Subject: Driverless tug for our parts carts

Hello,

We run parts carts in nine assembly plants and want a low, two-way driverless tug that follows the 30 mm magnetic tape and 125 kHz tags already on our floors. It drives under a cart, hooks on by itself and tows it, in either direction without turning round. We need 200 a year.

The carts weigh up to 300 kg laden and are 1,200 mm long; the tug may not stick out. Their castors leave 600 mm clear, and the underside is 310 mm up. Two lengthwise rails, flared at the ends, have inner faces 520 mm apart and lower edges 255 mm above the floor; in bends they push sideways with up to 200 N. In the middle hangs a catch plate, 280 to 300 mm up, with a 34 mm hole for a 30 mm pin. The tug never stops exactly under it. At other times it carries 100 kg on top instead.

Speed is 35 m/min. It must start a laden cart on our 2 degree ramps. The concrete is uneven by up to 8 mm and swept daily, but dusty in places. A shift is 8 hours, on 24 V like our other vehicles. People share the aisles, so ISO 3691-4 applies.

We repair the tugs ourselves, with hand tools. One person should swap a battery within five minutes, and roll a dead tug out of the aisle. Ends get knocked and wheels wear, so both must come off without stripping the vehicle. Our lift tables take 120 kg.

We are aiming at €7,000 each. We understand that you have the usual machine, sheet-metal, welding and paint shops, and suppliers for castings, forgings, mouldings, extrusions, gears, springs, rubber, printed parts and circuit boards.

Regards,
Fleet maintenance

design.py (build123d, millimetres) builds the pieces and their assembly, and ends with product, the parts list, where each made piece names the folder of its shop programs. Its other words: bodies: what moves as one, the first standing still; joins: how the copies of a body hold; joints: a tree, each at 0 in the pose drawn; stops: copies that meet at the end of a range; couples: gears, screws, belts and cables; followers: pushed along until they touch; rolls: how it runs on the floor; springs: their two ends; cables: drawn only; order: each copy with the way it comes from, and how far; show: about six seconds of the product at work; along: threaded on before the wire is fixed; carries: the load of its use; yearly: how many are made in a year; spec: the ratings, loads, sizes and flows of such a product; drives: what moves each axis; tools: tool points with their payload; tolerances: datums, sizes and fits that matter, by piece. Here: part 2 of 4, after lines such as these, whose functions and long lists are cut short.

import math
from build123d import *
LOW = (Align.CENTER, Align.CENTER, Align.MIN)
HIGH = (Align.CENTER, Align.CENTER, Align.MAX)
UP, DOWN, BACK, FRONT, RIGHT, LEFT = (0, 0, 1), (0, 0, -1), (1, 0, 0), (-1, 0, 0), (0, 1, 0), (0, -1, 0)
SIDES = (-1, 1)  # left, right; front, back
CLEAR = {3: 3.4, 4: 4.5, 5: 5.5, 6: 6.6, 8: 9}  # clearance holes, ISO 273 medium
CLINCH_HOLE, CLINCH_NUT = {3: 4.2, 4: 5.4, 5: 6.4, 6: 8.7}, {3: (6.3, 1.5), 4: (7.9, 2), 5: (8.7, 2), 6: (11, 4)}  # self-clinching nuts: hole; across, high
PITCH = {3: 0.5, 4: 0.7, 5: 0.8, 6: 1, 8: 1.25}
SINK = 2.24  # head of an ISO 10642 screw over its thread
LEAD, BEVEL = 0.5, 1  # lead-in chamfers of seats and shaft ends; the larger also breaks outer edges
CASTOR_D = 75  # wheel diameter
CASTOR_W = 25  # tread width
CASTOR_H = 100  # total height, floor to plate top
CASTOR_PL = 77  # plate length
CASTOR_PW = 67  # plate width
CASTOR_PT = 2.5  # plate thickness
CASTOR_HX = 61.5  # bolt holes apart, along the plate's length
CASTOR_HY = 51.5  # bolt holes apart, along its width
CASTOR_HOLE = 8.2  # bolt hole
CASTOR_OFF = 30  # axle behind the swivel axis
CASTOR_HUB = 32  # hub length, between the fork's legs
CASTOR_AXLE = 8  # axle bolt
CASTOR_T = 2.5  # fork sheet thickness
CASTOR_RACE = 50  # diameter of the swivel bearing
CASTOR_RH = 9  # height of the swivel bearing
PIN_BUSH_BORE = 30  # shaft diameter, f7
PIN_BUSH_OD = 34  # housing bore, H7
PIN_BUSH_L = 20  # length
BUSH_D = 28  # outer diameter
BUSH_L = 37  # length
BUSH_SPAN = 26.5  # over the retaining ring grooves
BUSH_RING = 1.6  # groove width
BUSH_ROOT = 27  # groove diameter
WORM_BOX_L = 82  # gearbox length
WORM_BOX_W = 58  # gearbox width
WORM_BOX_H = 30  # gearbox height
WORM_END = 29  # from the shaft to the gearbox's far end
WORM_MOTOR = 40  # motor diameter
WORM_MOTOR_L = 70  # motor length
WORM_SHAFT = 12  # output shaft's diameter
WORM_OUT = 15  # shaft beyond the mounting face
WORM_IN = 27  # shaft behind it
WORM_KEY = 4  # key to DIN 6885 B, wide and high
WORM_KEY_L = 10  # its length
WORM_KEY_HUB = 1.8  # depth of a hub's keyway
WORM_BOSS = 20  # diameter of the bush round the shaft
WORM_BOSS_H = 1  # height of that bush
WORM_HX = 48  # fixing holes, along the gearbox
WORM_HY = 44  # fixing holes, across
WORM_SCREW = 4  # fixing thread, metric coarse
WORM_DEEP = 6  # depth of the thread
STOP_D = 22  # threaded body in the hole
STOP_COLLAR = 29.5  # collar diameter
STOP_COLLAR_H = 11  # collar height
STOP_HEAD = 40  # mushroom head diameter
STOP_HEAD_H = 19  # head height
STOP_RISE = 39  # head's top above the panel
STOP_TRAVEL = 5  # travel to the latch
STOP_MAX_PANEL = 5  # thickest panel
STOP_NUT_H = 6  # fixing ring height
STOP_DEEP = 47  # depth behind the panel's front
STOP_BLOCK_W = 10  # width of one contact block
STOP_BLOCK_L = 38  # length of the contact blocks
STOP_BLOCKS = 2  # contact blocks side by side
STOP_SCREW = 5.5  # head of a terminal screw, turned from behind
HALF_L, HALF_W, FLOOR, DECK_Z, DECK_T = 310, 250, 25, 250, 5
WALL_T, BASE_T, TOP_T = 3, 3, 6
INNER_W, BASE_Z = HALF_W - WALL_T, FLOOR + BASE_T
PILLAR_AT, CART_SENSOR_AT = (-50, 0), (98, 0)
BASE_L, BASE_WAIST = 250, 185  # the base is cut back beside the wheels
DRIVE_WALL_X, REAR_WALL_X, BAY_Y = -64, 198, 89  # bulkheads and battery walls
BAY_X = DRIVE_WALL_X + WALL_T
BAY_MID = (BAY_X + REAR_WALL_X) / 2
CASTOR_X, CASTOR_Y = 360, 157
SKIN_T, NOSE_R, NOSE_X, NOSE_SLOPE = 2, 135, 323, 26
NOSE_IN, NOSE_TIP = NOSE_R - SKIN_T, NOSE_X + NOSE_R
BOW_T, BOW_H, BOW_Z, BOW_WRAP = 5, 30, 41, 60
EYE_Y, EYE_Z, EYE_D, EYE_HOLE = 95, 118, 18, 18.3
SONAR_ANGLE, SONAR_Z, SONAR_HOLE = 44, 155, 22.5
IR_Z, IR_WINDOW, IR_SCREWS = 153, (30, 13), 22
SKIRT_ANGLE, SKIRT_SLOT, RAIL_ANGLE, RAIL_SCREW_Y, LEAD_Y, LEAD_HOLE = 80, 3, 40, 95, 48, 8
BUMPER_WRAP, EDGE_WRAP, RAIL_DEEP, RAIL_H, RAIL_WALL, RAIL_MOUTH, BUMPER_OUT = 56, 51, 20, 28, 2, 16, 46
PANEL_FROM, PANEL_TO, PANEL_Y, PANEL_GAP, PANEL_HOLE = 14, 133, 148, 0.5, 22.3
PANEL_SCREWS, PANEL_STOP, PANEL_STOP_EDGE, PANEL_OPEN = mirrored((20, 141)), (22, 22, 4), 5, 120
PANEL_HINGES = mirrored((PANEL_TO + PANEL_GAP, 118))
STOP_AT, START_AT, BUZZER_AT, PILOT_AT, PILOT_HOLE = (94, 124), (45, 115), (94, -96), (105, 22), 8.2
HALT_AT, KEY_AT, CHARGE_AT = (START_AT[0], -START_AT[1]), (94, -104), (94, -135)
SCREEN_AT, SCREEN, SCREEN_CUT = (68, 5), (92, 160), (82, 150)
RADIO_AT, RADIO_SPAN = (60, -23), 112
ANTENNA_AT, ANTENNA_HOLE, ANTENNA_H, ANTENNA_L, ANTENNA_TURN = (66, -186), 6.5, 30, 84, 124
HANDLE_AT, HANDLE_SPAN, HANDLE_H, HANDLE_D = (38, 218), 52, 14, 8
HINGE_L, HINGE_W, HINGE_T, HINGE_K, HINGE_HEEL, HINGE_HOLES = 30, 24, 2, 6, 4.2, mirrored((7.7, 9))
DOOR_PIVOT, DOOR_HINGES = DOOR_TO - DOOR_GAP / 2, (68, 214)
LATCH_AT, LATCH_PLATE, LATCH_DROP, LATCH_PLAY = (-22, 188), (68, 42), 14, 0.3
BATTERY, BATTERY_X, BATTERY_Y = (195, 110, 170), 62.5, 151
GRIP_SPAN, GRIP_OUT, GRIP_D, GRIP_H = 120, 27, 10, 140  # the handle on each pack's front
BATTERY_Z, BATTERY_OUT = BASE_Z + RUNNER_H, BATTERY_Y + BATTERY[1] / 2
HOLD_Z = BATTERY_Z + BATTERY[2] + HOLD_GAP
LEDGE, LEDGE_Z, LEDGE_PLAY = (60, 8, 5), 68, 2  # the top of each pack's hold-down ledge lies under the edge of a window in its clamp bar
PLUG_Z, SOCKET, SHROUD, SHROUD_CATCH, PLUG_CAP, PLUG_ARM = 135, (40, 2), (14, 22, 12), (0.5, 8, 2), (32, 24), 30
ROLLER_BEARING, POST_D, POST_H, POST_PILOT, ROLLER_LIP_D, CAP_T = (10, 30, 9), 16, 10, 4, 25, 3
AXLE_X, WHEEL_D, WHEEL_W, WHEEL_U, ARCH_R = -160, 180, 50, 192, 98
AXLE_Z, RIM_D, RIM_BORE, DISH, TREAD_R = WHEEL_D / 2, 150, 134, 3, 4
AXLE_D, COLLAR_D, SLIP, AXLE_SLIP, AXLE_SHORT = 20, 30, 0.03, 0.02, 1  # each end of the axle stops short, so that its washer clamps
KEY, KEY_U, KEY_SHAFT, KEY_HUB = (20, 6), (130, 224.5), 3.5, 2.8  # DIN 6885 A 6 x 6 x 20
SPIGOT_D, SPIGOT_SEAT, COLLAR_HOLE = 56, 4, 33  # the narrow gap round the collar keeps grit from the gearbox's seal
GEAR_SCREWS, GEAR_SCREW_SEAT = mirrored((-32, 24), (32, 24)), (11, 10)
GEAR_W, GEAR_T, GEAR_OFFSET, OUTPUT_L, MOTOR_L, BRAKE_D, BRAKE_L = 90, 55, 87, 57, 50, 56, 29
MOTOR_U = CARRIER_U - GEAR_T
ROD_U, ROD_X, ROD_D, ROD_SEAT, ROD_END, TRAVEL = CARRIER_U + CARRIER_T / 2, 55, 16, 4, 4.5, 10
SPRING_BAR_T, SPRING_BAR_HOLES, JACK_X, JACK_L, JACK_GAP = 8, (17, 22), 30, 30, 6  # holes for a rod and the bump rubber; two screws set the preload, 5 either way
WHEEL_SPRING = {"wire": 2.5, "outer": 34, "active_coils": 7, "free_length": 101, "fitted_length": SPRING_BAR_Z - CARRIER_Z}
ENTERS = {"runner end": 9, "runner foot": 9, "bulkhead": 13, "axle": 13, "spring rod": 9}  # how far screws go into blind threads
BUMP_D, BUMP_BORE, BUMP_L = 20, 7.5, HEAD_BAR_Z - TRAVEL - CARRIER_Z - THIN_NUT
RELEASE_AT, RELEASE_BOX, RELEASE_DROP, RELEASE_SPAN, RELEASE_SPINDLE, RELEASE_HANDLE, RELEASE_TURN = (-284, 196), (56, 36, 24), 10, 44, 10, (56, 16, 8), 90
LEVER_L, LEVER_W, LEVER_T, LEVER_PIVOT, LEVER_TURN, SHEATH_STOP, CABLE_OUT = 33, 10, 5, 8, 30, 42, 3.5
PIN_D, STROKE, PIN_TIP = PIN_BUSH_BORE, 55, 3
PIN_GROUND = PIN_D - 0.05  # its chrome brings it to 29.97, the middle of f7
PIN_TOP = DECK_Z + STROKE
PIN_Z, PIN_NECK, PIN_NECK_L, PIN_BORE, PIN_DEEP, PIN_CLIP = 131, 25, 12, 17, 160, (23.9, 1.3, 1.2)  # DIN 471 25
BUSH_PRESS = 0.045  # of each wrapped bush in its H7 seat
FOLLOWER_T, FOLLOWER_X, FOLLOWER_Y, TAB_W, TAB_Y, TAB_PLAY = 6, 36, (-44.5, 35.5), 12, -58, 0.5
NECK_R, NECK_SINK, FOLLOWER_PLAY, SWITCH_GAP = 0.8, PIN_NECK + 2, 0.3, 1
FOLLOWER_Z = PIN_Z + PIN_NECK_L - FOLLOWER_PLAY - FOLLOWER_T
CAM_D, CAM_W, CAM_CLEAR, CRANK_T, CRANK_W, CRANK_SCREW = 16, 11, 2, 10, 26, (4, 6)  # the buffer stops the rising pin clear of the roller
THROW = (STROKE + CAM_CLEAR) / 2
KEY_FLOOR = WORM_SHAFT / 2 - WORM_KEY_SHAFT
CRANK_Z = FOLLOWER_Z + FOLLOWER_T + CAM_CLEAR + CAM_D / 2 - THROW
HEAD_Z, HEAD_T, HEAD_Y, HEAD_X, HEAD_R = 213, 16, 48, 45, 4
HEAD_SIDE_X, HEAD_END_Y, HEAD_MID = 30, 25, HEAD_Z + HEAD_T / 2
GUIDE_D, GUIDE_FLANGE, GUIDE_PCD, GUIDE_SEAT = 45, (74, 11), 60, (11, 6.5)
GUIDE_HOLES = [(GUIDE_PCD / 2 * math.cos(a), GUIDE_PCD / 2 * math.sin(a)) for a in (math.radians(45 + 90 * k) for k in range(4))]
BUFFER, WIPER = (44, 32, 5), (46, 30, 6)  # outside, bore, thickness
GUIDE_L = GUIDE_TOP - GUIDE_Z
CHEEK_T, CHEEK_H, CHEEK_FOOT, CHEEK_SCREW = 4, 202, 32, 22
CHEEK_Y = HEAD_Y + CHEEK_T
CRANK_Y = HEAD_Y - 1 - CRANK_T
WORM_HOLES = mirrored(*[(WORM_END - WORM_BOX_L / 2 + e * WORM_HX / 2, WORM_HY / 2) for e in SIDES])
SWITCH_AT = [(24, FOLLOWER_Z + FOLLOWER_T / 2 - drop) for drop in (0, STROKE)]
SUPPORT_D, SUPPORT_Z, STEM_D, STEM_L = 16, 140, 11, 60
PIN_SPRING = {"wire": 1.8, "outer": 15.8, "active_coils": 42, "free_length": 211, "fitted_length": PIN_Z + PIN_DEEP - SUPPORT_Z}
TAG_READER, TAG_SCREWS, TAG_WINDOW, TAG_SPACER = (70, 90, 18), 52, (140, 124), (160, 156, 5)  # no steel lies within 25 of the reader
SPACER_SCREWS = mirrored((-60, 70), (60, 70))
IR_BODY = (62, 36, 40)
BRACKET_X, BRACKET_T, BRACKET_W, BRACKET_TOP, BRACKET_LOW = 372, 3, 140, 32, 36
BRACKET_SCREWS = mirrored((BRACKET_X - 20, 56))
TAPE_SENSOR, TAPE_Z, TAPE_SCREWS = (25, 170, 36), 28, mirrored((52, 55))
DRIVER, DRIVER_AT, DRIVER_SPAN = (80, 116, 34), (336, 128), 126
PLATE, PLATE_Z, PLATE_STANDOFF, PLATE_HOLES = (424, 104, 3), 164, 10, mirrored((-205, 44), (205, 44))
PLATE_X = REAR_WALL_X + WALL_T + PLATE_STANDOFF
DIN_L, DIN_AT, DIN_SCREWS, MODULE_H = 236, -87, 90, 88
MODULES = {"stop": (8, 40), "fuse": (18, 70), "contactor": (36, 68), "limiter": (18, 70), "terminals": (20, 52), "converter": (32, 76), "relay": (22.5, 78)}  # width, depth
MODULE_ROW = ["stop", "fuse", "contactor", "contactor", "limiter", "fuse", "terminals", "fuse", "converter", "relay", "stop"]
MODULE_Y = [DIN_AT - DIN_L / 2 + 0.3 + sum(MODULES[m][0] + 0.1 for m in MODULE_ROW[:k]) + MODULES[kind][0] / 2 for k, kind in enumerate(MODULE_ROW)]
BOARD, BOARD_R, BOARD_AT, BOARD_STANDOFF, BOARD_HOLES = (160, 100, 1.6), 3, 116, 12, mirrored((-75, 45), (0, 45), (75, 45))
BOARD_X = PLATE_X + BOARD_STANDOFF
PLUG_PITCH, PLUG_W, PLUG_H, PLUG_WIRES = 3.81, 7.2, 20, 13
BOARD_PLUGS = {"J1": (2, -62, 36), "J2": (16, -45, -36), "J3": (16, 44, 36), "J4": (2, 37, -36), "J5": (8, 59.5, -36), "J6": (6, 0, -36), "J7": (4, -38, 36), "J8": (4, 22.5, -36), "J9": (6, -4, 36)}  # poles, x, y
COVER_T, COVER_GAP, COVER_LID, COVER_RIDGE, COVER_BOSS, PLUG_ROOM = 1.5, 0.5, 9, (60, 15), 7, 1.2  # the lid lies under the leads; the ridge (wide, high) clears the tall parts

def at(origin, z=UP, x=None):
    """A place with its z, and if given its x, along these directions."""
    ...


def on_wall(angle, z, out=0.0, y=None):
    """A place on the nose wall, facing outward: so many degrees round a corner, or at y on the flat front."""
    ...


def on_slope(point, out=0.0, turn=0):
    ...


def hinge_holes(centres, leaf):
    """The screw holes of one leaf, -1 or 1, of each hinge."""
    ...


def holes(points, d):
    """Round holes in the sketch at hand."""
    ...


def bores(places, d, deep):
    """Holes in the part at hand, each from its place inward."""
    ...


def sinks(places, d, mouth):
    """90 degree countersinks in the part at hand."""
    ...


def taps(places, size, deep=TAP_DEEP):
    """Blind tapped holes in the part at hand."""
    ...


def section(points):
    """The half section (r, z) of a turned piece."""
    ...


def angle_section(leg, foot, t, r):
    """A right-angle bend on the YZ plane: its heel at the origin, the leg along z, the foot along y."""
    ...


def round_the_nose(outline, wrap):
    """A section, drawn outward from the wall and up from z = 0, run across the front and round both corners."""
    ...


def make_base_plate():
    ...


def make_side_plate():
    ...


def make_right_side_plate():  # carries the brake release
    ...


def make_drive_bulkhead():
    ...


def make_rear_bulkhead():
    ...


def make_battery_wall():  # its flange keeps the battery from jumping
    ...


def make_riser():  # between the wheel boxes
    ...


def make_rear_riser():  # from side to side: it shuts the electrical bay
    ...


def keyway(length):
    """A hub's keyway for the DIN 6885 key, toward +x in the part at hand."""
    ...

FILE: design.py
def sleeve(outer, inner, length):
    with BuildPart() as tube:
        Cylinder(outer / 2, length, align=LOW)
        Cylinder(inner / 2, length, align=LOW, mode=Mode.SUBTRACT)
    return tube.part


def coil(spring):
    return sleeve(spring["outer"], spring["outer"] - 2 * spring["wire"], spring["fitted_length"])


def make_wheel_spring():  # 1.8 N/mm, 104 N as fitted
    return coil(WHEEL_SPRING)


def make_bump_rubber():  # polyurethane of 90 Shore A
    return sleeve(BUMP_D, BUMP_BORE, BUMP_L)


# Tow pin unit


def make_tow_pin():
    length, r, neck, groove = PIN_TOP - PIN_Z, PIN_GROUND / 2, PIN_NECK / 2, FOLLOWER_Z - PIN_Z
    with BuildPart() as pin:
        revolve(section([(PIN_BORE / 2, 0), (neck - LEAD, 0), (neck, LEAD), (neck, groove - PIN_CLIP[1]), (PIN_CLIP[0] / 2, groove - PIN_CLIP[1]), (PIN_CLIP[0] / 2, groove), (neck, groove), (neck, PIN_NECK_L),
                         (r - LEAD, PIN_NECK_L), (r, PIN_NECK_L + LEAD), (r, length - PIN_TIP), (r - PIN_TIP, length), (0, length), (0, PIN_DEEP), (PIN_BORE / 2, PIN_DEEP)]), Axis.Z)
        fillet(pin.edges().filter_by(GeomType.CIRCLE).sort_by_distance((neck, 0, PIN_NECK_L))[0], NECK_R)
    return pin.part


def make_pin_guide():  # a plain bush at each end, 72 apart: 325 N at the pin's tip press on the upper one with 1 MPa
    with BuildPart() as guide:
        Cylinder((GUIDE_D - SLIP) / 2, GUIDE_L, align=LOW)
        chamfer(guide.edges().group_by(Axis.Z)[0], LEAD)
        with Locations((0, 0, GUIDE_L)):
            Cylinder(GUIDE_FLANGE[0] / 2, GUIDE_FLANGE[1], align=HIGH)
        bores([(0, 0, GUIDE_L)], PIN_BUSH_OD, GUIDE_L)
        sinks([(0, 0, GUIDE_L), at((0, 0, 0), DOWN)], PIN_BUSH_OD, PIN_BUSH_OD + 2 * LEAD)
        bores([(x, y, GUIDE_L) for x, y in GUIDE_HOLES], CLEAR[6], GUIDE_FLANGE[1])
        bores([(x, y, GUIDE_L) for x, y in GUIDE_HOLES], *GUIDE_SEAT)
    return guide.part


def make_pin_buffer():  # gives 1.5 mm when the pin snaps up into a catch
    return sleeve(*BUFFER)


def make_pin_wiper():  # squeezed by a sixth between guide and deck
    return sleeve(*WIPER)


def make_pin_spring():  # 56 N with the pin up, 107 N with it down
    return coil(PIN_SPRING)


def make_spring_rod():
    seat = SUPPORT_Z - BASE_Z
    with BuildPart() as rod:
        Cylinder(SUPPORT_D / 2, seat, align=LOW)
        Cylinder(STEM_D / 2, seat + STEM_L, align=LOW)
        chamfer(rod.edges().group_by(Axis.Z)[-1], BEVEL)
        taps([at((0, 0, 0), DOWN)], 6, ENTERS["spring rod"])
    return rod.part


def make_follower_plate():
    with BuildPart() as plate:
        with BuildSketch():
            with Locations((0, sum(FOLLOWER_Y) / 2)):
                RectangleRounded(2 * FOLLOWER_X, FOLLOWER_Y[1] - FOLLOWER_Y[0], 2)
            with Locations((0, TAB_Y / 2)):
                RectangleRounded(TAB_W, -TAB_Y, 2)
            holes([(0, 0)], PIN_NECK + 0.2)
        extrude(amount=FOLLOWER_T)
        sinks([(0, 0, FOLLOWER_T)], PIN_NECK, NECK_SINK)
    return plate.part


def make_crank():
    with BuildPart() as crank:
        with BuildSketch():
            with Locations((0, THROW / 2)):
                RectangleRounded(CRANK_W, THROW + CRANK_W, 6)
            holes([(0, 0)], WORM_SHAFT)
            holes([(0, THROW)], 6)
        extrude(amount=CRANK_T)
        Box(WORM_SHAFT / 2 + WORM_KEY_HUB, WORM_KEY, CRANK_T, align=(Align.MIN, Align.CENTER, Align.MIN), mode=Mode.SUBTRACT)
        bores([at((CRANK_W / 2, 0, CRANK_T / 2), BACK)], CRANK_SCREW[0], CRANK_W / 2)  # its set screw bears on the key
    return crank.part


def make_pin_head():
    with BuildPart() as head:
        with BuildSketch():
            with Locations(((BAY_X + HEAD_X) / 2, 0)):
                RectangleRounded(HEAD_X - BAY_X, 2 * HEAD_Y, HEAD_R)
            holes([(0, 0)], GUIDE_D)
            holes([*GUIDE_HOLES, PILLAR_AT], 6)
        extrude(amount=HEAD_T)
        sinks([(0, 0, HEAD_T)], GUIDE_D, GUIDE_D + 2 * LEAD)
        taps([at((e * HEAD_SIDE_X, s * HEAD_Y, HEAD_T / 2), (0, s, 0)) for s in SIDES for e in SIDES], 6)
        taps([at((BAY_X, s * HEAD_END_Y, HEAD_T / 2), FRONT) for s in SIDES], 6, ENTERS["bulkhead"])
    return head.part


def cheek_openings(motor):
    """What is cut from a cheek's leg: x along the vehicle's x for the guide cheek, against it for the motor's; y above the floor."""
    with BuildSketch() as cut:
        with Locations(*[(e * HEAD_SIDE_X, HEAD_MID) for e in SIDES]):
            Circle(CLEAR[6] / 2)
        if motor:
            with Locations((0, CRANK_Z)):
                Circle((WORM_BOSS + 1) / 2)
                with Locations(*WORM_HOLES):
                    Circle(CLEAR[4] / 2)
        else:
            with Locations((0, FOLLOWER_Z - STROKE - TAB_PLAY)):
                Rectangle(TAB_W + 2 * TAB_PLAY, 2 * THROW + FOLLOWER_T + 2 * TAB_PLAY, align=(Align.CENTER, Align.MIN))
    return cut.sketch


def cheek(motor):
    with BuildPart() as plate:
        extrude(angle_section(CHEEK_H, CHEEK_FOOT, CHEEK_T, CHEEK_T), amount=HEAD_X, both=True)
        extrude(Plane.XZ * Pos(0, -BASE_Z) * cheek_openings(motor), amount=CHEEK_T, dir=RIGHT, mode=Mode.SUBTRACT)
        bores([(e * HEAD_SIDE_X, CHEEK_SCREW, CHEEK_T) for e in SIDES], CLINCH_HOLE[6], CHEEK_T)
        if motor:
            sinks([at((x, CHEEK_T, CRANK_Z - BASE_Z + z), RIGHT) for x, z in WORM_HOLES], CLEAR[4], 4 * SINK)  # the crank sweeps over these screws
        else:
            bores([at((x, 0, z - BASE_Z), LEFT) for x, z in SWITCH_AT], 8, CHEEK_T)  # M8 x 1
    return plate.part


def make_guide_cheek():
    return cheek(False)


def make_motor_cheek():
    return cheek(True)


# Mounts of the electrics


def make_sensor_bracket():  # aluminium keeps steel away from the tape sensor
    with BuildPart() as bracket:
        extrude(angle_section(CASTOR_H - BRACKET_LOW, BRACKET_TOP, BRACKET_T, BRACKET_T), amount=BRACKET_W / 2, both=True)
        bores([(y, BRACKET_X - x, BRACKET_T) for x, y in BRACKET_SCREWS], CLEAR[4], BRACKET_T)
        with BuildSketch(Plane.XZ):
            with Locations(*[(y, CASTOR_H - z) for z, y in TAPE_SCREWS]):
                SlotOverall(14, CLEAR[4], rotation=90)  # sets the sensor's height
        extrude(amount=-BRACKET_T, mode=Mode.SUBTRACT)
    return bracket.part


def make_reader_spacer():  # carries the tag reader and closes the base's window under it
    with BuildPart() as spacer:
        with BuildSketch():
            RectangleRounded(*TAG_SPACER[:2], 6)
            holes([*SPACER_SCREWS, *[(e * TAG_SCREWS, 0) for e in SIDES]], CLEAR[4])
        extrude(amount=TAG_SPACER[2])
    return spacer.part


def make_electrical_plate():
    with BuildPart() as plate:
        with BuildSketch():
            RectangleRounded(*PLATE[:2], 4)
            holes(PLATE_HOLES, CLEAR[4])
            holes([(DIN_AT + e * DIN_SCREWS, 0) for e in SIDES], CLINCH_HOLE[4])
            holes([(BOARD_AT + x, y) for x, y in BOARD_HOLES], CLINCH_HOLE[3])
        extrude(amount=PLATE[2])
    return plate.part


def make_control_board():
    with BuildPart() as board:
        with BuildSketch():
            RectangleRounded(*BOARD[:2], BOARD_R)
            holes(BOARD_HOLES, 3.2)
        extrude(amount=BOARD[2])
    return board.part


def make_board_cover():  # its bosses clamp the board, and its skirt ends just clear of the electrical plate
    inside = [side + 2 * COVER_GAP for side in BOARD[:2]]
    skirt = PLATE[2] + COVER_GAP - BOARD_STANDOFF
    with BuildPart() as cover:
        for wall, mode in ((COVER_T, Mode.ADD), (0, Mode.SUBTRACT)):
            with BuildSketch(Plane.XY.offset(skirt)):
                RectangleRounded(inside[0] + 2 * wall, inside[1] + 2 * wall, BOARD_R + wall)
            extrude(amount=COVER_LID - COVER_T + wall - skirt, mode=mode)
            with BuildSketch():
                Rectangle(inside[0] + 2 * wall, COVER_RIDGE[0] - 2 * (COVER_T - wall))
            extrude(amount=COVER_RIDGE[1] - COVER_T + wall, mode=mode)
        with Locations(*[(x, y, BOARD[2]) for x, y in BOARD_HOLES]):
            Cylinder(COVER_BOSS / 2, COVER_LID - BOARD[2], align=LOW)
        bores([(x, y, COVER_LID) for x, y in BOARD_HOLES], CLEAR[3], COVER_LID)
        for poles, x, y in BOARD_PLUGS.values():
            with Locations((x, y, 0)):
                Box(plug_length(poles) + 2 * PLUG_ROOM, PLUG_W + 2 * PLUG_ROOM, COVER_LID, align=LOW, mode=Mode.SUBTRACT)
    return cover.part


# Catalogue units


def make_castor_plate():
    with BuildPart() as plate:
        with Locations((0, 0, -CASTOR_PT / 2)):
            Box(CASTOR_PL, CASTOR_PW, CASTOR_PT)
        fillet(plate.edges().filter_by(Axis.Z), 2.5 * CASTOR_PT)
        with GridLocations(CASTOR_HX, CASTOR_HY, 2, 2):
            Hole(CASTOR_HOLE / 2)
        with Locations((0, 0, -CASTOR_PT)):  # upper ball race
            Cone(0.36 * CASTOR_RACE, 0.46 * CASTOR_RACE, 0.45 * CASTOR_RH, rotation=(180, 0, 0), align=LOW)
        floor = CASTOR_PT + CASTOR_RH + CASTOR_T
        with Locations((0, 0, -floor / 2 - 0.2)):  # king pin, riveted under the fork
            Cylinder(CASTOR_AXLE / 2 + 1, floor + 0.4 - CASTOR_PT)
        with Locations((0, 0, -floor - 0.2)):
            Cone(0.8 * CASTOR_AXLE + 1, 0.6 * CASTOR_AXLE, 0.3 * CASTOR_AXLE, rotation=(180, 0, 0), align=LOW)
        Cylinder(0.8 * CASTOR_AXLE, CASTOR_PT, mode=Mode.SUBTRACT)  # the pin's head lies sunk in the plate
    return plate.part


def make_castor_fork():
    top, axle = -CASTOR_PT - CASTOR_RH, CASTOR_D / 2 - CASTOR_H
    with BuildPart() as fork:
        with BuildSketch(Plane.YZ):  # bent sheet: a crown and two legs
            with Locations((0, top - CASTOR_H)):
                RectangleRounded(CASTOR_HUB + 2 * CASTOR_T, 2 * CASTOR_H, 2.5 * CASTOR_T)
                RectangleRounded(CASTOR_HUB, 2 * CASTOR_H - 2 * CASTOR_T, 1.5 * CASTOR_T, mode=Mode.SUBTRACT)
        extrude(amount=2 * CASTOR_D, both=True)
        with BuildSketch(Plane.XZ):  # outline from the side
            with Locations((-CASTOR_OFF, axle)):
                Circle(1.3 * CASTOR_AXLE)
            with Locations((0, top - CASTOR_RH / 2)):
                Rectangle(CASTOR_RACE, CASTOR_RH)
            make_hull()
        extrude(amount=CASTOR_D, both=True, mode=Mode.INTERSECT)
        with Locations((0, 0, top)):  # lower ball race
            Cone(CASTOR_RACE / 2, 0.46 * CASTOR_RACE, 0.5 * CASTOR_RH, align=LOW)
        with Locations((0, 0, top)):
            Cylinder(CASTOR_AXLE / 2 + 1.1, 3 * CASTOR_RH, mode=Mode.SUBTRACT)
        with Locations(Location((-CASTOR_OFF, 0, axle), (90, 0, 0))):
            Cylinder(CASTOR_AXLE / 2, CASTOR_HUB + 2 * CASTOR_T + 1.6 * CASTOR_AXLE)
        for side in SIDES:  # bolt head and nut
            with BuildSketch(Plane((-CASTOR_OFF, side * (CASTOR_HUB / 2 + CASTOR_T), axle), (1, 0, 0), (0, side, 0))):
                RegularPolygon(0.8 * CASTOR_AXLE, 6, major_radius=False)
            extrude(amount=0.65 * CASTOR_AXLE)
    return fork.part


def make_castor_wheel():
    with BuildPart() as wheel:
        with Locations(Location((-CASTOR_OFF, 0, CASTOR_D / 2 - CASTOR_H), (90, 0, 0))):
            Cylinder(CASTOR_D / 2, CASTOR_W)
        fillet(wheel.edges().filter_by(GeomType.CIRCLE), 0.16 * CASTOR_W)
        for side in SIDES:
            with Locations(Location((-CASTOR_OFF, side * CASTOR_W / 2, CASTOR_D / 2 - CASTOR_H), (90, 0, 0))):
                Cylinder(0.38 * CASTOR_D, 0.06 * CASTOR_W, mode=Mode.SUBTRACT)  # the rim lies in from the tread
                Cylinder(0.33 * CASTOR_D, 0.6 * CASTOR_W, mode=Mode.SUBTRACT)
        with Locations(Location((-CASTOR_OFF, 0, CASTOR_D / 2 - CASTOR_H), (90, 0, 0))):
            Cylinder(0.9 * CASTOR_AXLE + 2, CASTOR_HUB - 0.4)
            Cylinder(CASTOR_AXLE / 2 + 0.1, 2 * CASTOR_HUB, mode=Mode.SUBTRACT)
    return wheel.part


def make_pin_bush():
    with BuildPart() as bush:
        Cylinder((PIN_BUSH_OD + BUSH_PRESS) / 2, PIN_BUSH_L, align=LOW)
        Cylinder(PIN_BUSH_BORE / 2, PIN_BUSH_L, align=LOW, mode=Mode.SUBTRACT)
        chamfer(bush.edges().filter_by(GeomType.CIRCLE), 0.4)
    return bush.part


def make_worm_gearbox():
    mid = WORM_END - WORM_BOX_L / 2
    with BuildPart() as gearbox:
        with Locations((mid, 0, -WORM_BOX_H / 2)):
            Box(WORM_BOX_L, WORM_BOX_W, WORM_BOX_H)
        fillet(gearbox.edges().filter_by(Axis.Z), 3)
        with BuildSketch(Plane.XY.offset(-2)):
            with Locations((mid, 0)):
                RectangleRounded(WORM_BOX_L, WORM_BOX_W, 3)
                RectangleRounded(WORM_BOX_L - 0.8, WORM_BOX_W - 0.8, 2.6, mode=Mode.SUBTRACT)
        extrude(amount=-0.4, mode=Mode.SUBTRACT)  # the joint under the cover plate
        with Locations((0, 0, WORM_BOSS_H / 2)):
            Cylinder(WORM_BOSS / 2, WORM_BOSS_H)
        bores([(0, 0, WORM_BOSS_H)], WORM_SHAFT + 0.1, WORM_BOSS_H + WORM_IN + 0.1)  # the case is closed behind the shaft
        with Locations(*[(mid + x * WORM_HX / 2, y * WORM_HY / 2, -WORM_DEEP / 2) for x in (-1, 1) for y in (-1, 1)]):
            Cylinder(WORM_SCREW / 2, WORM_DEEP, mode=Mode.SUBTRACT)
    return gearbox.part


def make_worm_motor():
    back = WORM_END - WORM_BOX_L - WORM_MOTOR_L
    with BuildPart() as motor:
        with Locations(Location((back + WORM_MOTOR_L / 2, 0, -WORM_BOX_H / 2), (0, 90, 0))):
            Cylinder(WORM_MOTOR / 2, WORM_MOTOR_L)
        fillet(motor.faces().sort_by(Axis.X)[0].edges(), 1.5)
        with Locations(Location((back - 1.2, 0, -WORM_BOX_H / 2), (0, 90, 0))):
            Cylinder(WORM_MOTOR * 0.2, 2.4)  # the rear bearing
    return motor.part


def make_worm_tags():
    back = WORM_END - WORM_BOX_L - WORM_MOTOR_L
    with BuildPart() as tags:
        with Locations((back - 4, WORM_MOTOR * 0.33, -WORM_BOX_H / 2), (back - 4, -WORM_MOTOR * 0.33, -WORM_BOX_H / 2)):
            Box(8, 0.5, 2.8)
            Cylinder(0.6, 3, rotation=(90, 0, 0), mode=Mode.SUBTRACT)
    return tags.part


def make_worm_shaft():
    with BuildPart() as shaft:
        with Locations((0, 0, WORM_OUT)):
            Cylinder(WORM_SHAFT / 2, WORM_OUT + WORM_IN, align=HIGH)
        chamfer(shaft.edges().filter_by(GeomType.CIRCLE), 0.4)
        with Locations((-KEY_FLOOR, 0, WORM_OUT)):
            Box(WORM_KEY, WORM_KEY, WORM_KEY_L, align=(Align.MAX, Align.CENTER, Align.MAX), mode=Mode.SUBTRACT)
    return shaft.part


def make_stop_body():
    with BuildPart() as body:
        Cylinder(STOP_COLLAR / 2, STOP_COLLAR_H, align=LOW)
        fillet(body.edges().group_by(Axis.Z)[-1], 1.2)
        Cylinder(STOP_D / 2, STOP_MAX_PANEL + STOP_NUT_H + 2, rotation=(180, 0, 0), align=LOW)
        with Locations((0, 0, STOP_COLLAR_H)):
            Cylinder(0.41 * STOP_D + 0.15, 2 * STOP_TRAVEL + 2, mode=Mode.SUBTRACT)  # the head's stem slides here
    return body.part


def make_stop_head():
    with BuildPart() as head:
        with Locations((0, 0, STOP_RISE - STOP_HEAD_H / 2)):
            Cylinder(STOP_HEAD / 2, STOP_HEAD_H)
        fillet(head.edges().group_by(Axis.Z)[-1], 0.5 * STOP_HEAD_H)
        fillet(head.edges().group_by(Axis.Z)[0], 1.5)
        with Locations((0, 0, STOP_COLLAR_H - 0.8)):
            Cylinder(0.41 * STOP_D, STOP_RISE - STOP_COLLAR_H - 2, align=LOW)
        with BuildSketch(Plane.XY.offset(STOP_RISE)):  # arrows that show the way to turn
            for a in (0, 120, 240):
                SlotArc(CenterArc((0, 0), 0.19 * STOP_HEAD, a, 60), 0.035 * STOP_HEAD)
                with Locations(Location((0.19 * STOP_HEAD * math.cos(math.radians(a)), 0.19 * STOP_HEAD * math.sin(math.radians(a)), 0), (0, 0, a + 30))):
                    RegularPolygon(0.07 * STOP_HEAD, 3)
        extrude(amount=-0.7, mode=Mode.SUBTRACT)
    return head.part


def make_stop_contacts():
    top = -STOP_MAX_PANEL - STOP_NUT_H - 2
    with BuildPart() as contacts:
        with Locations((0, 0, top - 3)):
            Box(STOP_COLLAR, STOP_COLLAR, 6)  # coupling on the body's end
        fillet(contacts.edges().filter_by(Axis.Z), 2)
        with Locations((0, 0, (top - 6 - STOP_DEEP) / 2)):
            with GridLocations(STOP_BLOCK_W, 0, STOP_BLOCKS, 1):
                Box(STOP_BLOCK_W - 0.3, STOP_BLOCK_L, STOP_DEEP + top - 6)
        with GridLocations(STOP_BLOCK_W, STOP_BLOCK_L, STOP_BLOCKS, 2):
            with Locations((0, 0, 8 - STOP_DEEP)):
                Box(4.5, 12, 4.5, mode=Mode.SUBTRACT)  # the wire goes in at the block's end
        with GridLocations(STOP_BLOCK_W, STOP_BLOCK_L - 10, STOP_BLOCKS, 2):
            with Locations((0, 0, -STOP_DEEP)):
                Cylinder(STOP_SCREW / 2 + 0.5, 6, mode=Mode.SUBTRACT)
            with Locations((0, 0, 2.2 - STOP_DEEP)):
                Cylinder(STOP_SCREW / 2, 2.4)  # terminal screw, sunk
            with Locations((0, 0, 1 - STOP_DEEP)):
                Box(STOP_SCREW, 1, 1.6, mode=Mode.SUBTRACT)
    return contacts.part


# Standard parts


def hexagon(flats, z, high, mode=Mode.ADD):
    """A hexagonal prism in the part at hand, from z upward."""
    with BuildSketch(Plane.XY.offset(z), mode=Mode.PRIVATE) as outline:
        RegularPolygon(flats / 2, 6, major_radius=False)
    extrude(outline.sketch, amount=high, mode=mode)


def shank(size, length):
    tip = 0.6 * PITCH[size]
    return [(size / 2, tip - length), (size / 2 - tip, -length), (0, -length)]


def cap_screw(size, length):  # ISO 4762
    head, key = {3: (5.5, 2.5), 4: (7, 3), 5: (8.5, 4), 6: (10, 5), 8: (13, 6)}[size]
    with BuildPart() as screw:
        revolve(section([(0, size), (0.45 * head, size), (head / 2, 0.9 * size), (head / 2, 0), (size / 2, 0), *shank(size, length)]), Axis.Z)
        hexagon(key, 0.45 * size, size, Mode.SUBTRACT)
    return screw.part


def button_screw(size, length):  # ISO 7380
    head, key, high = *{3: (5.7, 2), 4: (7.6, 2.5), 5: (9.5, 3), 6: (10.5, 4), 8: (14, 5)}[size], 0.55 * size
    with BuildPart() as screw:
        with BuildSketch(Plane.XZ):
            with BuildLine():
                Polyline((head / 2, 0.15 * high), (head / 2, 0), (size / 2, 0), *shank(size, length), (0, high), (0.62 * key, high))
                RadiusArc((0.62 * key, high), (head / 2, 0.15 * high), 0.6 * head)
            make_face()
        revolve(axis=Axis.Z)
        hexagon(key, 0.4 * high, high, Mode.SUBTRACT)
    return screw.part


def sunk_screw(size, length):  # ISO 10642
    head = SINK * size
    with BuildPart() as screw:
        revolve(section([(0, 0), (head / 2, 0), (size / 2, (size - head) / 2), *shank(size, length)]), Axis.Z)
        hexagon(2 * size / 3, -0.44 * size, size, Mode.SUBTRACT)
    return screw.part


def set_screw(size, length):  # ISO 4026
    with BuildPart() as screw:
        revolve(section([(0, 0), (size / 2, 0), *shank(size, length)]), Axis.Z)
        hexagon(size / 2, -0.6 * size, size, Mode.SUBTRACT)
    return screw.part


def threaded_rod(size, length):
    with BuildPart() as rod:
        revolve(section([(0, 0), (size / 2, 0), *shank(size, length)]), Axis.Z)
    return rod.part


def nut(size, flats, high, collar=0.0):
    with BuildPart() as body:
        hexagon(flats, 0, high)
        revolve(section([(0, 0), (flats / 2, 0), (flats, 0.4 * flats), (flats, high + flats), (0, high + flats)]), Axis.Z, mode=Mode.INTERSECT)
        if collar:
            Cylinder(0.46 * flats, high + collar, align=LOW)
        Cylinder(size / 2, high + collar, align=LOW, mode=Mode.SUBTRACT)
    return body.part


def make_flange_nut():  # DIN 6923 M6
    with BuildPart() as body:
        add(nut(6, 10, 6))
        revolve(section([(3, 0), (7.1, 0), (7.1, 1.1), (5, 2), (3, 2)]), Axis.Z)
    return body.part


def ring_nut(size):
    with BuildPart() as ring:
        with BuildSketch():
            Circle(size / 2 + 3.5)
            with PolarLocations(size / 2 + 3.7, 8):
                Circle(1.2, mode=Mode.SUBTRACT)
            Circle(size / 2, mode=Mode.SUBTRACT)
        extrude(amount=5)
    return ring.part


def clinch_nut(size):
    across, high = CLINCH_NUT[size]
    with BuildPart() as body:
        Cylinder(across / 2, high, align=LOW)
        Cylinder(CLINCH_HOLE[size] / 2, 0.9, align=HIGH)
        Cylinder(size / 2, 2 * high, mode=Mode.SUBTRACT)
    return body.part


def standoff(size, flats, length, stud):
    undercut = 1.5 * PITCH[size]
    with BuildPart() as body:
        Cylinder(0.59 * flats, length, align=LOW)
        chamfer(body.edges().filter_by(GeomType.CIRCLE), 0.08 * flats)
        with BuildSketch():
            RegularPolygon(flats / 2, 6, major_radius=False, rotation=30)
        extrude(amount=length, mode=Mode.INTERSECT)
        bores([(0, 0, length)], size, 2 * size)
        Cylinder(size / 2 - 0.65 * PITCH[size], undercut, align=HIGH)
        with Locations((0, 0, -undercut)):
            Cylinder(size / 2, stud - undercut, align=HIGH)
        chamfer(body.edges().group_by(Axis.Z)[0], 0.6 * PITCH[size])
    return body.part


def bearing_rings(bore, outside, width):
    """Inner and outer ring of a sealed ball bearing."""
    land = bore + 0.32 * (outside - bore)
    with BuildPart() as outer:
        add(sleeve(outside, land + 0.2, width))
        bores([(0, 0, width), at((0, 0, 0), DOWN)], outside - land + bore, 0.3)  # the seals lie below the ring's faces
    return sleeve(land, bore, width), outer.part

def shaft_circlip(groove, _, t):  # DIN 471
    inner = groove / 2
    with BuildPart() as ring:
        with BuildSketch():
            with Locations((0, 0.5)):
                Circle(inner + 2.1)
            with Locations((0, -inner - 1)):
                RectangleRounded(11.6, 5.6, 1.5)
            Circle(inner, mode=Mode.SUBTRACT)
            Rectangle(3.6, groove, align=(Align.CENTER, Align.MAX), mode=Mode.SUBTRACT)
            holes([(s * 3.8, -inner - 1.4) for s in SIDES], 2)
        extrude(amount=t)
    return ring.part


def make_key():
    with BuildPart() as key:
        with BuildSketch():
            SlotOverall(*KEY)
        extrude(amount=KEY[1])
        chamfer(key.edges().group_by(Axis.Z)[0] + key.edges().group_by(Axis.Z)[-1], 0.3)
    return key.part


def make_crank_key():
    with BuildPart() as key:
        Box(WORM_KEY_L, WORM_KEY, WORM_KEY, align=LOW)
        chamfer(key.edges(), 0.2)
    return key.part


def make_guide_bush():
    with BuildPart() as bush:
        add(sleeve(BUSH_D, ROD_D + 0.04, BUSH_L))
        chamfer(bush.edges().filter_by(GeomType.CIRCLE).group_by(SortBy.RADIUS)[-1], LEAD)
        for z in ((BUSH_L - BUSH_SPAN) / 2, (BUSH_L + BUSH_SPAN) / 2 - BUSH_RING):
            add(Pos(0, 0, z) * sleeve(2 * BUSH_D, BUSH_ROOT, BUSH_RING), mode=Mode.SUBTRACT)
        bores([(0, 0, BUSH_L), at((0, 0, 0), DOWN)], 23, 0.8)  # the end seals lie a little inside the sleeve
    return bush.part


def grommet(across, inside, t):
    lip, rim, hole, bore = 2.2, across / 2 + 4, across / 2, inside / 2
    with BuildPart() as ring:
        revolve(section([(bore, -lip), (rim - 1, -lip), (rim, 0), (hole, 0), (hole, t), (hole + 0.8, t), (hole - 1, t + lip), (bore, t + lip)]), Axis.Z)
    return ring.part


def make_lead_bush():
    """Lines the hole through bow, nose wall and bumper rail; its head lies on the inside of the bow."""
    bore, neck, barb, grip = LEAD_HOLE / 2 - 1.5, LEAD_HOLE / 2 - 0.2, LEAD_HOLE / 2 + 0.5, BOW_T + SKIN_T + RAIL_WALL + 0.05
    with BuildPart() as bush:
        revolve(section([(bore, -1), (barb + 1, -1), (barb + 1, 0), (neck, 0), (neck, grip), (barb, grip), (neck - LEAD, grip + 2), (bore, grip + 2)]), Axis.Z)
    return bush.part


def hinge_leaf(side):
    """One leaf of a flat hinge whose pin runs along y; the leaf at +x has the pin."""
    knuckle, third = HINGE_K / 2, HINGE_L / 3
    with BuildPart() as leaf:
        with Locations((side * (HINGE_W / 2 + knuckle + 0.2) / 2, 0, 0)):
            Box(HINGE_W / 2 - knuckle - 0.2, HINGE_L, HINGE_T, align=LOW)
        for y, wide in ((-third, third), (third, third)) if side > 0 else ((0, third - 0.2),):
            with Locations((side * (knuckle + 0.2) / 2, y, 0)):
                Box(knuckle + 0.2, wide, HINGE_T, align=LOW)
            with Locations(at((0, y, knuckle), RIGHT)):
                Cylinder(knuckle, wide)
        with Locations(at((0, 0, knuckle), RIGHT)):
            Cylinder(1.5, HINGE_L) if side > 0 else Cylinder(1.53, HINGE_L, mode=Mode.SUBTRACT)
        screws = [(x, y, HINGE_T) for x, y in hinge_holes([(0, 0)], side)]
        bores(screws, CLEAR[3], HINGE_T)
        sinks(screws, CLEAR[3], 3 * SINK)
    return leaf.part


def make_stop_leaf():
    """The fixed leaf of a panel's hinge: the other leaf lands on a heel beside each knuckle."""
    knuckle, third, c, s = HINGE_K / 2, HINGE_L / 3, math.cos(math.radians(PANEL_OPEN)), math.sin(math.radians(PANEL_OPEN))
    root, tip = ((-c * along - s * (knuckle - HINGE_T), knuckle + s * along - c * (knuckle - HINGE_T)) for along in (0, HINGE_K))
    with BuildPart() as leaf:
        add(hinge_leaf(1))
        with BuildSketch(*[Plane.XZ.offset(e * third) for e in SIDES]):
            Polygon((0, HINGE_T), (HINGE_HEEL, HINGE_T), (HINGE_HEEL, tip[1]), tip, root, align=None)
        extrude(amount=third / 2, both=True)
    return leaf.part


# Bought units


def make_gearbox():
    with BuildPart() as case:
        with BuildSketch():
            with Locations((0, GEAR_OFFSET / 2)):
                RectangleRounded(GEAR_W, GEAR_W + GEAR_OFFSET, 12)
        extrude(amount=-GEAR_T)
        chamfer(case.edges().group_by(Axis.Z)[0], 2)
        Cylinder((SPIGOT_D - SLIP) / 2, 3, align=LOW)
        chamfer(case.edges().group_by(Axis.Z)[-1], LEAD)
        bores([(0, 0, 3)], 34.1, GEAR_T + 3)
        bores([(x, y, 0) for x, y in GEAR_SCREWS], 6, 14)
    return case.part


def make_gearbox_output():
    with BuildPart() as output:
        add(sleeve(34, AXLE_D, OUTPUT_L))
        sinks([(0, 0, OUTPUT_L)], AXLE_D, AXLE_D + 2 * LEAD)
        keyway(OUTPUT_L)
    return output.part


def make_drive_motor():
    with BuildPart() as motor:
        with BuildSketch() as frame:
            Rectangle(GEAR_W - 4, GEAR_W - 4)
            chamfer(frame.vertices(), 9)
            with Locations(*[(k * 9, s * (GEAR_W / 2 - 2)) for k in range(-3, 4) for s in SIDES]):
                Rectangle(4, 6, mode=Mode.SUBTRACT)  # cooling ribs
        extrude(amount=-MOTOR_L)
        with Locations((GEAR_W / 2 + 2, 0, -MOTOR_L / 2)):
            Box(12, 26, 32)  # cable outlet
    return motor.part


def make_motor_brake():
    with BuildPart() as brake:
        Cylinder(BRAKE_D / 2, BRAKE_L, align=HIGH)
        chamfer(brake.edges().group_by(Axis.Z)[0], 1.5)
        with Locations((0, 0, -8)):
            Cylinder(BRAKE_D / 2, 0.6, mode=Mode.SUBTRACT)  # the gap over the armature
            Cylinder(BRAKE_D / 2 - 4, 0.6)
        with BuildSketch(Plane.XY.offset(-BRAKE_L)):  # an arm whose ear stops the release cable's sheath
            SlotCenterPoint((SHEATH_STOP / 2, LEVER_L / 2), (SHEATH_STOP, LEVER_L), LEVER_W + 2)
        extrude(amount=3)
        with Locations((SHEATH_STOP, LEVER_L, -BRAKE_L)):
            Box(3, LEVER_W, 2 * LEVER_T, align=HIGH)
        bores([at((SHEATH_STOP + 1.5, LEVER_L, -BRAKE_L - CABLE_OUT), BACK)], 5.5, 3)
        bores([at((0, 0, -BRAKE_L), DOWN)], LEVER_PIVOT + 0.1, LEVER_PIVOT)
    return brake.part


def make_brake_lever():
    """Its cam lifts the armature off the brake's disc."""
    with BuildPart() as lever:
        with BuildSketch(Plane.XY.offset(-0.1)):
            Circle(LEVER_W)
            SlotCenterPoint((0, LEVER_L / 2), (0, LEVER_L), LEVER_W)
        extrude(amount=-LEVER_T)
        Cylinder(LEVER_PIVOT / 2, LEVER_PIVOT)
    return lever.part


def make_release_body():
    with BuildPart() as body:
        with BuildSketch():
            with Locations((RELEASE_DROP, 0)):
                RectangleRounded(*RELEASE_BOX[:2], 3)
        extrude(amount=-RELEASE_BOX[2])
        bores([(0, 0, 0)], RELEASE_SPINDLE + 0.1, RELEASE_SPINDLE)
        bores([(RELEASE_DROP + e * RELEASE_SPAN / 2, 0, 0) for e in SIDES], 4, 9)
    return body.part


def make_release_handle():
    length, wide, high = RELEASE_HANDLE
    with BuildPart() as handle:
        with BuildSketch(Plane.XY.offset(WALL_T + 0.5)):
            with Locations(((length - wide) / 2, 0)):
                SlotOverall(length, wide)
        extrude(amount=high)
        chamfer(handle.edges().group_by(Axis.Z)[-1], BEVEL)
        Cylinder(RELEASE_SPINDLE / 2, 2 * RELEASE_SPINDLE - 0.1)
    return handle.part


def make_cam_stud():
    with BuildPart() as stud:
        revolve(section([(0, CAM_W + 0.6), (5.5, CAM_W + 0.6), (5.5, CAM_W - 0.4), (4, CAM_W - 0.4), (4, 0.6), (5.5, 0.6), (5.5, 0), (3, 0), *shank(6, 9)]), Axis.Z)
        hexagon(3, CAM_W - 3, 4, Mode.SUBTRACT)
    return stud.part


def make_cam_roller():
    with BuildPart() as roller:
        add(sleeve(CAM_D, 8.06, CAM_W - 0.1))
        bores([(0, 0, CAM_W - 0.1)], 11.2, 1.1)
    return roller.part


def barrel(head, high, size, deep, edge=1.0):
    """A panel device: its head stands on z = 0, its threaded barrel goes through the panel."""
    with BuildPart() as body:
        Cylinder(head / 2, high, align=LOW)
        fillet(body.edges().group_by(Axis.Z)[-1], edge)
        Cylinder(size / 2, deep, align=HIGH)
    return body.part


def make_button_body():
    with BuildPart() as body:
        add(barrel(29.5, 11, 22, 13, 1.2))
        bores([(0, 0, 11)], 22.6, 10)
    return body.part


def make_button_cap():
    with BuildPart() as cap:
        with Locations((0, 0, 5)):
            Cylinder(11.25, 9, align=LOW)
        fillet(cap.edges().group_by(Axis.Z)[-1], 1.5)
    return cap.part


def make_key_lock():
    with BuildPart() as lock:
        with Locations((0, 0, 1)):
            Cylinder(11.25, 11, align=LOW)
        with BuildSketch(Plane.XZ):
            with Locations((0, 20)):
                RectangleRounded(20, 18, 5)
        extrude(amount=2, both=True)
    return lock.part


def make_legend_holder():
    with BuildPart() as holder:
        with BuildSketch():
            with Locations((6, 0)):
                RectangleRounded(42, 30, 3)
            holes([(0, 0)], PANEL_HOLE)
        extrude(amount=1)
    return holder.part


def make_legend_card():
    with BuildPart() as card:
        with Locations((21, 0, 1)):
            Box(10, 24, 0.8, align=LOW)
    return card.part


def make_ir_sensor():
    with BuildPart() as sensor:
        with BuildSketch():
            RectangleRounded(*IR_BODY[:2], 3)
        extrude(amount=-IR_BODY[2])
        with BuildSketch():
            RectangleRounded(IR_WINDOW[0] - 1, IR_WINDOW[1] - 1, 2.5)
        extrude(amount=SKIN_T + 1)
        bores([(s * IR_SCREWS, 0, 0) for s in SIDES], 3, 7)
    return sensor.part


def make_limit_switch():
    with BuildPart() as switch:
        Cylinder(4, 22, align=HIGH)
        chamfer(switch.edges().group_by(Axis.Z)[-1], LEAD)
    return switch.part


def make_screen():
    with BuildPart() as screen:
        with BuildSketch():
            RectangleRounded(*SCREEN, 4)
        extrude(amount=5)
        chamfer(screen.edges().group_by(Axis.Z)[-1], 1.5)
        with Locations((0, 0, 5)):
            Box(SCREEN[0] - 22, SCREEN[1] - 30, 1, align=HIGH, mode=Mode.SUBTRACT)
        with BuildSketch():
            RectangleRounded(SCREEN_CUT[0] - 0.6, SCREEN_CUT[1] - 0.6, 1)
        extrude(amount=-26)
        with Locations(*[(0, s * (SCREEN_CUT[1] / 2 - 0.3), -SKIN_T) for s in SIDES]):
            Box(30, 1.8, 3, align=HIGH)  # its clips snap behind the panel
    return screen.part


def make_radio():
    with BuildPart() as radio:
        with BuildSketch():
            RectangleRounded(44, RADIO_SPAN + 10, 3)
        extrude(amount=-22)
        bores([(0, e * RADIO_SPAN / 2, 0) for e in SIDES], 3, 7)
    return radio.part


def make_antenna_base():
    with BuildPart() as base:
        Cylinder(5, 14, align=LOW)
        Cylinder(4, ANTENNA_H - 5, align=LOW)
        Cylinder(3, 10, align=HIGH)
        for s in SIDES:  # the fork of the knuckle
            with Locations((0, s * 3.25, ANTENNA_H)):
                Box(5, 2.4, 7, align=HIGH)
                Cylinder(4.8, 2.4, rotation=(90, 0, 0))
        with Locations(at((0, 0, ANTENNA_H), RIGHT)):
            Cylinder(1, 8)
    return base.part


def make_antenna_whip():
    with BuildPart() as whip:
        with Locations(at((5, 0, ANTENNA_H), BACK)):
            Cone(4.2, 3.2, ANTENNA_L - 5, align=LOW)
        fillet(whip.edges().sort_by(Axis.X)[-1], 2)
        with Locations((0, 0, ANTENNA_H)):
            Box(6, 4, 6, align=(Align.MIN, Align.CENTER, Align.CENTER))
            Cylinder(4.8, 4, rotation=(90, 0, 0))
            Cylinder(1.03, 4, rotation=(90, 0, 0), mode=Mode.SUBTRACT)
    return whip.part


def make_handle():
    with BuildPart() as handle:
        with BuildLine(Plane.XZ) as path:
            FilletPolyline((-HANDLE_SPAN / 2, 0), (-HANDLE_SPAN / 2, HANDLE_H - HANDLE_D / 2), (HANDLE_SPAN / 2, HANDLE_H - HANDLE_D / 2), (HANDLE_SPAN / 2, 0), radius=4.5)
        with BuildSketch():
            with Locations((-HANDLE_SPAN / 2, 0)):
                Circle(HANDLE_D / 2)
        sweep(path=path.line)
        bores([at((e * HANDLE_SPAN / 2, 0, 0), DOWN) for e in SIDES], 4, 5)
    return handle.part


def edge_section(swell, hollow):
    """The safety edge: a D on a T foot that lies behind the rail's lips."""
    half, lip = RAIL_H / 2 + swell, RAIL_DEEP - RAIL_WALL
    with BuildSketch() as edge:
        with Locations((BUMPER_OUT - RAIL_H / 2, 0)):
            Circle(half)
        with Locations((RAIL_DEEP, 0)):
            Rectangle(BUMPER_OUT - RAIL_DEEP - RAIL_H / 2, 2 * half, align=(Align.MIN, Align.CENTER))
            Rectangle(2 * RAIL_WALL, RAIL_MOUTH, align=(Align.MAX, Align.CENTER))
        with Locations((0, 0)):
            Rectangle(2 * lip, 4 * half, mode=Mode.SUBTRACT)
        with Locations((lip, 0)):
            Rectangle(3, RAIL_H - 2 * RAIL_WALL - 0.6, align=(Align.MAX, Align.CENTER))
        if hollow:
            holes([(BUMPER_OUT - RAIL_H / 2, 0)], RAIL_H - 8)
    return edge.sketch


def make_safety_edge():
    return round_the_nose(edge_section(0, True), EDGE_WRAP)


def make_edge_cap():
    with BuildPart() as cap:
        revolve(Plane.XZ.rotated((0, 0, (EDGE_WRAP - BUMPER_WRAP) / 2)) * Pos(NOSE_R, 0) * edge_section(2, False), Axis.Z, BUMPER_WRAP - EDGE_WRAP)
    return cap.part


def make_latch_body():
    with BuildPart() as body:
        with BuildSketch():
            with Locations((LATCH_DROP, 0)):
                RectangleRounded(*LATCH_PLATE, 4)
        extrude(amount=3)
        chamfer(body.edges().group_by(Axis.Z)[-1], 1)
        Cylinder(11, 11, align=HIGH)
        bores([(0, 0, 3)], 10.1, 14)
    return body.part


def make_latch_handle():
    with BuildPart() as handle:
        with BuildSketch(Plane.XY.offset(3)):
            with Locations((LATCH_DROP, 0)):
                RectangleRounded(LATCH_PLATE[0] - 12, 20, 4)
        extrude(amount=5)
        chamfer(handle.edges().group_by(Axis.Z)[-1], 1)
        with Locations((0, 0, 3)):
            Cylinder(5, 14, align=HIGH)
        with Locations((0, 0, -11)):
            Box(7, 7, 2.5, align=HIGH)
        bores([(0, 0, 8)], 9, 2)  # the keyhole
    return handle.part


def make_latch_tongue():
    grip = WALL_T + LATCH_PLAY
    with BuildPart() as tongue:
        with BuildSketch(Plane.XZ):
            Polygon((-9, -13.5), (20, -13.5), (20, -grip - 2.5), (36, -grip - 2.5), (36, -grip), (17.5, -grip), (17.5, -11), (-9, -11), align=None)
        extrude(amount=8, both=True)
        with Locations((0, 0, -11)):
            Box(7, 7, 2.5, align=HIGH, mode=Mode.SUBTRACT)
    return tongue.part


def socket_shroud():
    """It covers both poles of a pack's socket; the plug latches over the catch on each side."""
    with BuildPart() as shroud:
        Box(*SHROUD, align=LOW)
        with Locations((0, 0, SHROUD[2] / 2)):
            Box(SHROUD[0] + 2 * SHROUD_CATCH[0], *SHROUD_CATCH[1:])
    return shroud.part


def make_battery():
    length, width, high = BATTERY
    with BuildPart() as battery:
        with BuildSketch():
            RectangleRounded(length, width, 5)
        extrude(amount=high)
        with BuildSketch(Plane.XY.offset(high - 22)):
            Rectangle(length, width)
            RectangleRounded(length - 2, width - 2, 4, mode=Mode.SUBTRACT)
        extrude(amount=1.5, mode=Mode.SUBTRACT)  # the lid's seam
        with Locations((0, width / 2, LEDGE_Z - BATTERY_Z)):
            Box(LEDGE[0], LEDGE[2], LEDGE[1], align=(Align.CENTER, Align.MIN, Align.MAX))
        chamfer(battery.edges().group_by(Axis.Y)[-1], BEVEL)
        socket = at((0, width / 2, PLUG_Z - BATTERY_Z), RIGHT, DOWN)
        with BuildSketch(Plane(socket)):
            RectangleRounded(SOCKET[0], SOCKET[0], 4)
        extrude(amount=SOCKET[1])
        add(socket * Pos(0, 0, SOCKET[1]) * socket_shroud())
        with BuildLine(Plane.XY.offset(GRIP_H)) as path:
            FilletPolyline(*[(e * GRIP_SPAN / 2, width / 2 + out) for e, out in ((-1, 0), (-1, GRIP_OUT), (1, GRIP_OUT), (1, 0))], radius=GRIP_D)
        with BuildSketch(Plane((-GRIP_SPAN / 2, width / 2, GRIP_H), z_dir=RIGHT)):
            Circle(GRIP_D / 2)
        sweep(path=path.line)
    return battery.part


def make_battery_plug():
    with BuildPart() as plug:
        Cylinder(PLUG_CAP[0] / 2, PLUG_CAP[1], align=LOW)
        fillet(plug.edges().group_by(Axis.Z)[-1], 2)
        with Locations((0, 0, PLUG_CAP[1] / 2)):
            Box(PLUG_ARM, 20, 12, align=(Align.MIN, Align.CENTER, Align.CENTER))  # both leads leave here
        add(socket_shroud(), mode=Mode.SUBTRACT)
    return plug.part


def footed_box(size, span):
    """A unit with a fixing lug at each end of its y."""
    with BuildPart() as unit:
        with BuildSketch():
            RectangleRounded(*size[:2], 3)
        extrude(amount=size[2])
        chamfer(unit.edges().group_by(Axis.Z)[-1], 1)
        with BuildSketch():
            RectangleRounded(20, span + 10, 3)
            holes([(0, e * span / 2) for e in SIDES], CLEAR[4])
        extrude(amount=3)
    return unit.part


def make_motor_driver():
    with BuildPart() as driver:
        add(footed_box(DRIVER, DRIVER_SPAN))
        with Locations((-DRIVER[0] / 2, 0, DRIVER[2])):
            Box(26, DRIVER[1], 9, align=HIGH, mode=Mode.SUBTRACT)  # the ledge of its terminals
        with Locations(*[(12, k * 10, DRIVER[2]) for k in range(-4, 5)]):
            Box(44, 4, 4, align=HIGH, mode=Mode.SUBTRACT)  # fins
    return driver.part


def make_tape_sensor():
    with BuildPart() as sensor:
        Box(*TAPE_SENSOR, align=(Align.MIN, Align.CENTER, Align.MIN))
        chamfer(sensor.edges().filter_by(Axis.Y), 1.5)
        bores([at((0, y, z - TAPE_Z), FRONT) for z, y in TAPE_SCREWS], 4, 9)
    return sensor.part


def make_din_rail():  # EN 60715, 35 x 7.5
    with BuildPart() as rail:
        with BuildSketch(Plane.YZ):
            half = [(12.5, 1), (12.5, 7.5), (17.5, 7.5), (17.5, 6.5), (13.5, 6.5), (13.5, 0)]
            Polygon(*half, *[(-y, z) for y, z in half[::-1]], align=None)
        extrude(amount=DIN_L / 2, both=True)
        bores([(e * DIN_SCREWS, 0, 1) for e in SIDES], CLEAR[4], 1)
    return rail.part


def rail_module(kind):
    """A unit for the 35 mm rail: its foot snaps behind the rail's lips; terminals at top and bottom."""
    width, deep = MODULES[kind]
    high = 44 if kind == "stop" else MODULE_H
    with BuildPart() as module:
        with BuildSketch(Plane.YZ):
            half = [(17.5, 7.5), (17.5, 6.5), (16.9, 6.5), (17.5, 4), (high / 2, 4), (high / 2, deep - 12), (high / 4, deep - 12), (high / 4, deep)]
            Polygon(*half, *[(-y, z) for y, z in half[::-1]], align=None)
        extrude(amount=width / 2, both=True)
    return module.part


def plug_length(poles):
    return poles * PLUG_PITCH + 1.4


def board_plug(poles):
    with BuildPart() as plug:
        Box(plug_length(poles), PLUG_W, PLUG_H, align=LOW)
        ways = [(k - (poles - 1) / 2) * PLUG_PITCH for k in range(poles)]
        bores([(x, 0, PLUG_H) for x in ways], 2.8, 1)  # clamp screws
        bores([at((x, -PLUG_W / 2, PLUG_WIRES), LEFT) for x in ways], 2.4, 1)  # the wires enter from the side
    return plug.part


# Places
HERE = Location()
ENDS = [Rot(0, 0, 180), HERE]  # front, rear
FORE, AFT = ENDS
AXLES = [at((AXLE_X, 0, AXLE_Z), (0, s, 0), (-s, 0, 0)) for s in SIDES]
SIDE_PLANES = [at((0, -INNER_W, 0), LEFT, BACK), at((0, HALF_W, 0), LEFT, BACK)]
CASTORS = [at((e * CASTOR_X, s * CASTOR_Y, CASTOR_H), UP, FRONT) for e in SIDES for s in SIDES]
RODS = [(AXLE_X + e * ROD_X, s * ROD_U) for s in SIDES for e in SIDES]
JACKS = [(AXLE_X + e * JACK_X, s * ROD_U) for s in SIDES for e in SIDES]
DOOR_HINGE_AT = [at((DOOR_PIVOT, s * HALF_W, z), (0, s, 0), BACK) for s in SIDES for z in DOOR_HINGES]
PANEL_HINGE_AT = [end * on_slope(p) for end in ENDS for p in PANEL_HINGES]
LATCHES = [((LATCH_AT[0], s * HALF_W, LATCH_AT[1]), (0, s, 0)) for s in SIDES]
WORM = at((0, CHEEK_Y, CRANK_Z), LEFT, FRONT)
CAM = at((0, CRANK_Y, CRANK_Z + THROW), LEFT, BACK)
ON_PLATE = at((PLATE_X + PLATE[2], 0, PLATE_Z), BACK, RIGHT)
ON_BOARD = at((BOARD_X, BOARD_AT, PLATE_Z), BACK, RIGHT)
BATTERY_SOCKETS = [at((BATTERY_X, s * (BATTERY_OUT + SOCKET[1]), PLUG_Z), (0, s, 0), DOWN) for s in SIDES]
MOTORS = [axle * Location((0, GEAR_OFFSET, MOTOR_U), (0, 0, turn)) for axle, turn in zip(AXLES, (180, 0))]
BRAKE_LEVERS = [motor * Pos(0, 0, -MOTOR_L - BRAKE_L) for motor in MOTORS]
RELEASE = at((RELEASE_AT[0], INNER_W, RELEASE_AT[1]), RIGHT, DOWN)
PANEL_SCREW_AT = [end * on_slope(p) for end in ENDS for p in PANEL_SCREWS]
# Panel devices that sit on a legend holder: end, place, and the way that the legend points
LEGENDS = [(FORE, STOP_AT, 0), (FORE, START_AT, 180), (FORE, BUZZER_AT, 0), (AFT, STOP_AT, 0), (AFT, START_AT, 180), (AFT, HALT_AT, 180), (AFT, KEY_AT, 0)]
STOPS, BUTTONS, KEY_SWITCH = ([end * on_slope(p, 1) for end, p, _ in LEGENDS if p in which] for which in ((STOP_AT,), (START_AT, HALT_AT), (KEY_AT,)))
SONARS = [end * on_wall(s * SONAR_ANGLE, SONAR_Z) for end in ENDS for s in SIDES]
EYES = [end * on_wall(0, EYE_Z, 0, s * EYE_Y) for end in ENDS for s in SIDES]
LEADS = [end * on_wall(0, BOW_Z, -SKIN_T - BOW_T, LEAD_Y) for end in ENDS]
AERIAL = FORE * on_slope(ANTENNA_AT, 0, ANTENNA_TURN)
SONAR_NUT = NOSE_R - math.sqrt(NOSE_IN**2 - 14.5**2)  # its nut bears on the hollow of the corner


def behind(place, t):
    """The place of a nut behind a panel."""
    return place * Location((0, 0, -t), (180, 0, 0))


def on_axle(u, x=0.0, y=0.0, turn=0):
    return [axle * Location((x, y, u), (0, 0, turn)) for axle in AXLES]


def modules(kind):
    return [ON_PLATE * Pos(y, 0) for m, y in zip(MODULE_ROW, MODULE_Y) if m == kind]


def plugs(poles):
    return [ON_BOARD * Location((x, y, BOARD[2]), (0, 0, 180 * (y > 0))) for n, x, y in BOARD_PLUGS.values() if n == poles]


def placed(piece, places):
    return [(place if isinstance(place, Location) else Pos(*place)) * piece for place in places]


if __name__ == "__main__":
    roller_inner, roller_outer = bearing_rings(*ROLLER_BEARING)
    leaf_screws = [Pos(x, y, HINGE_T) for leaf in SIDES for x, y in hinge_holes([(0, 0)], leaf)]
    assembly = Compound(children=[
        Pos(0, 0, FLOOR) * make_base_plate(),  # Base plate-1
        at((DRIVE_WALL_X, 0, 0), BACK, RIGHT) * make_drive_bulkhead(),  # Drive bulkhead-1
        at((REAR_WALL_X, 0, 0), BACK, RIGHT) * make_rear_bulkhead(),  # Rear bulkhead-1
        *placed(make_battery_wall(), [at((BAY_MID, s * BAY_Y, HOLD_Z + WALL_T), DOWN, (-s, 0, 0)) for s in SIDES]),  # Battery wall
        FORE * at((BASE_L, 0, 0), BACK, RIGHT) * make_riser(),  # Riser-1
        AFT * at((BASE_L, 0, 0), BACK, RIGHT) * make_rear_riser(),  # Rear riser-1
        SIDE_PLANES[0] * make_side_plate(),  # Side plate-1
        SIDE_PLANES[1] * make_right_side_plate(),  # Right side plate-1
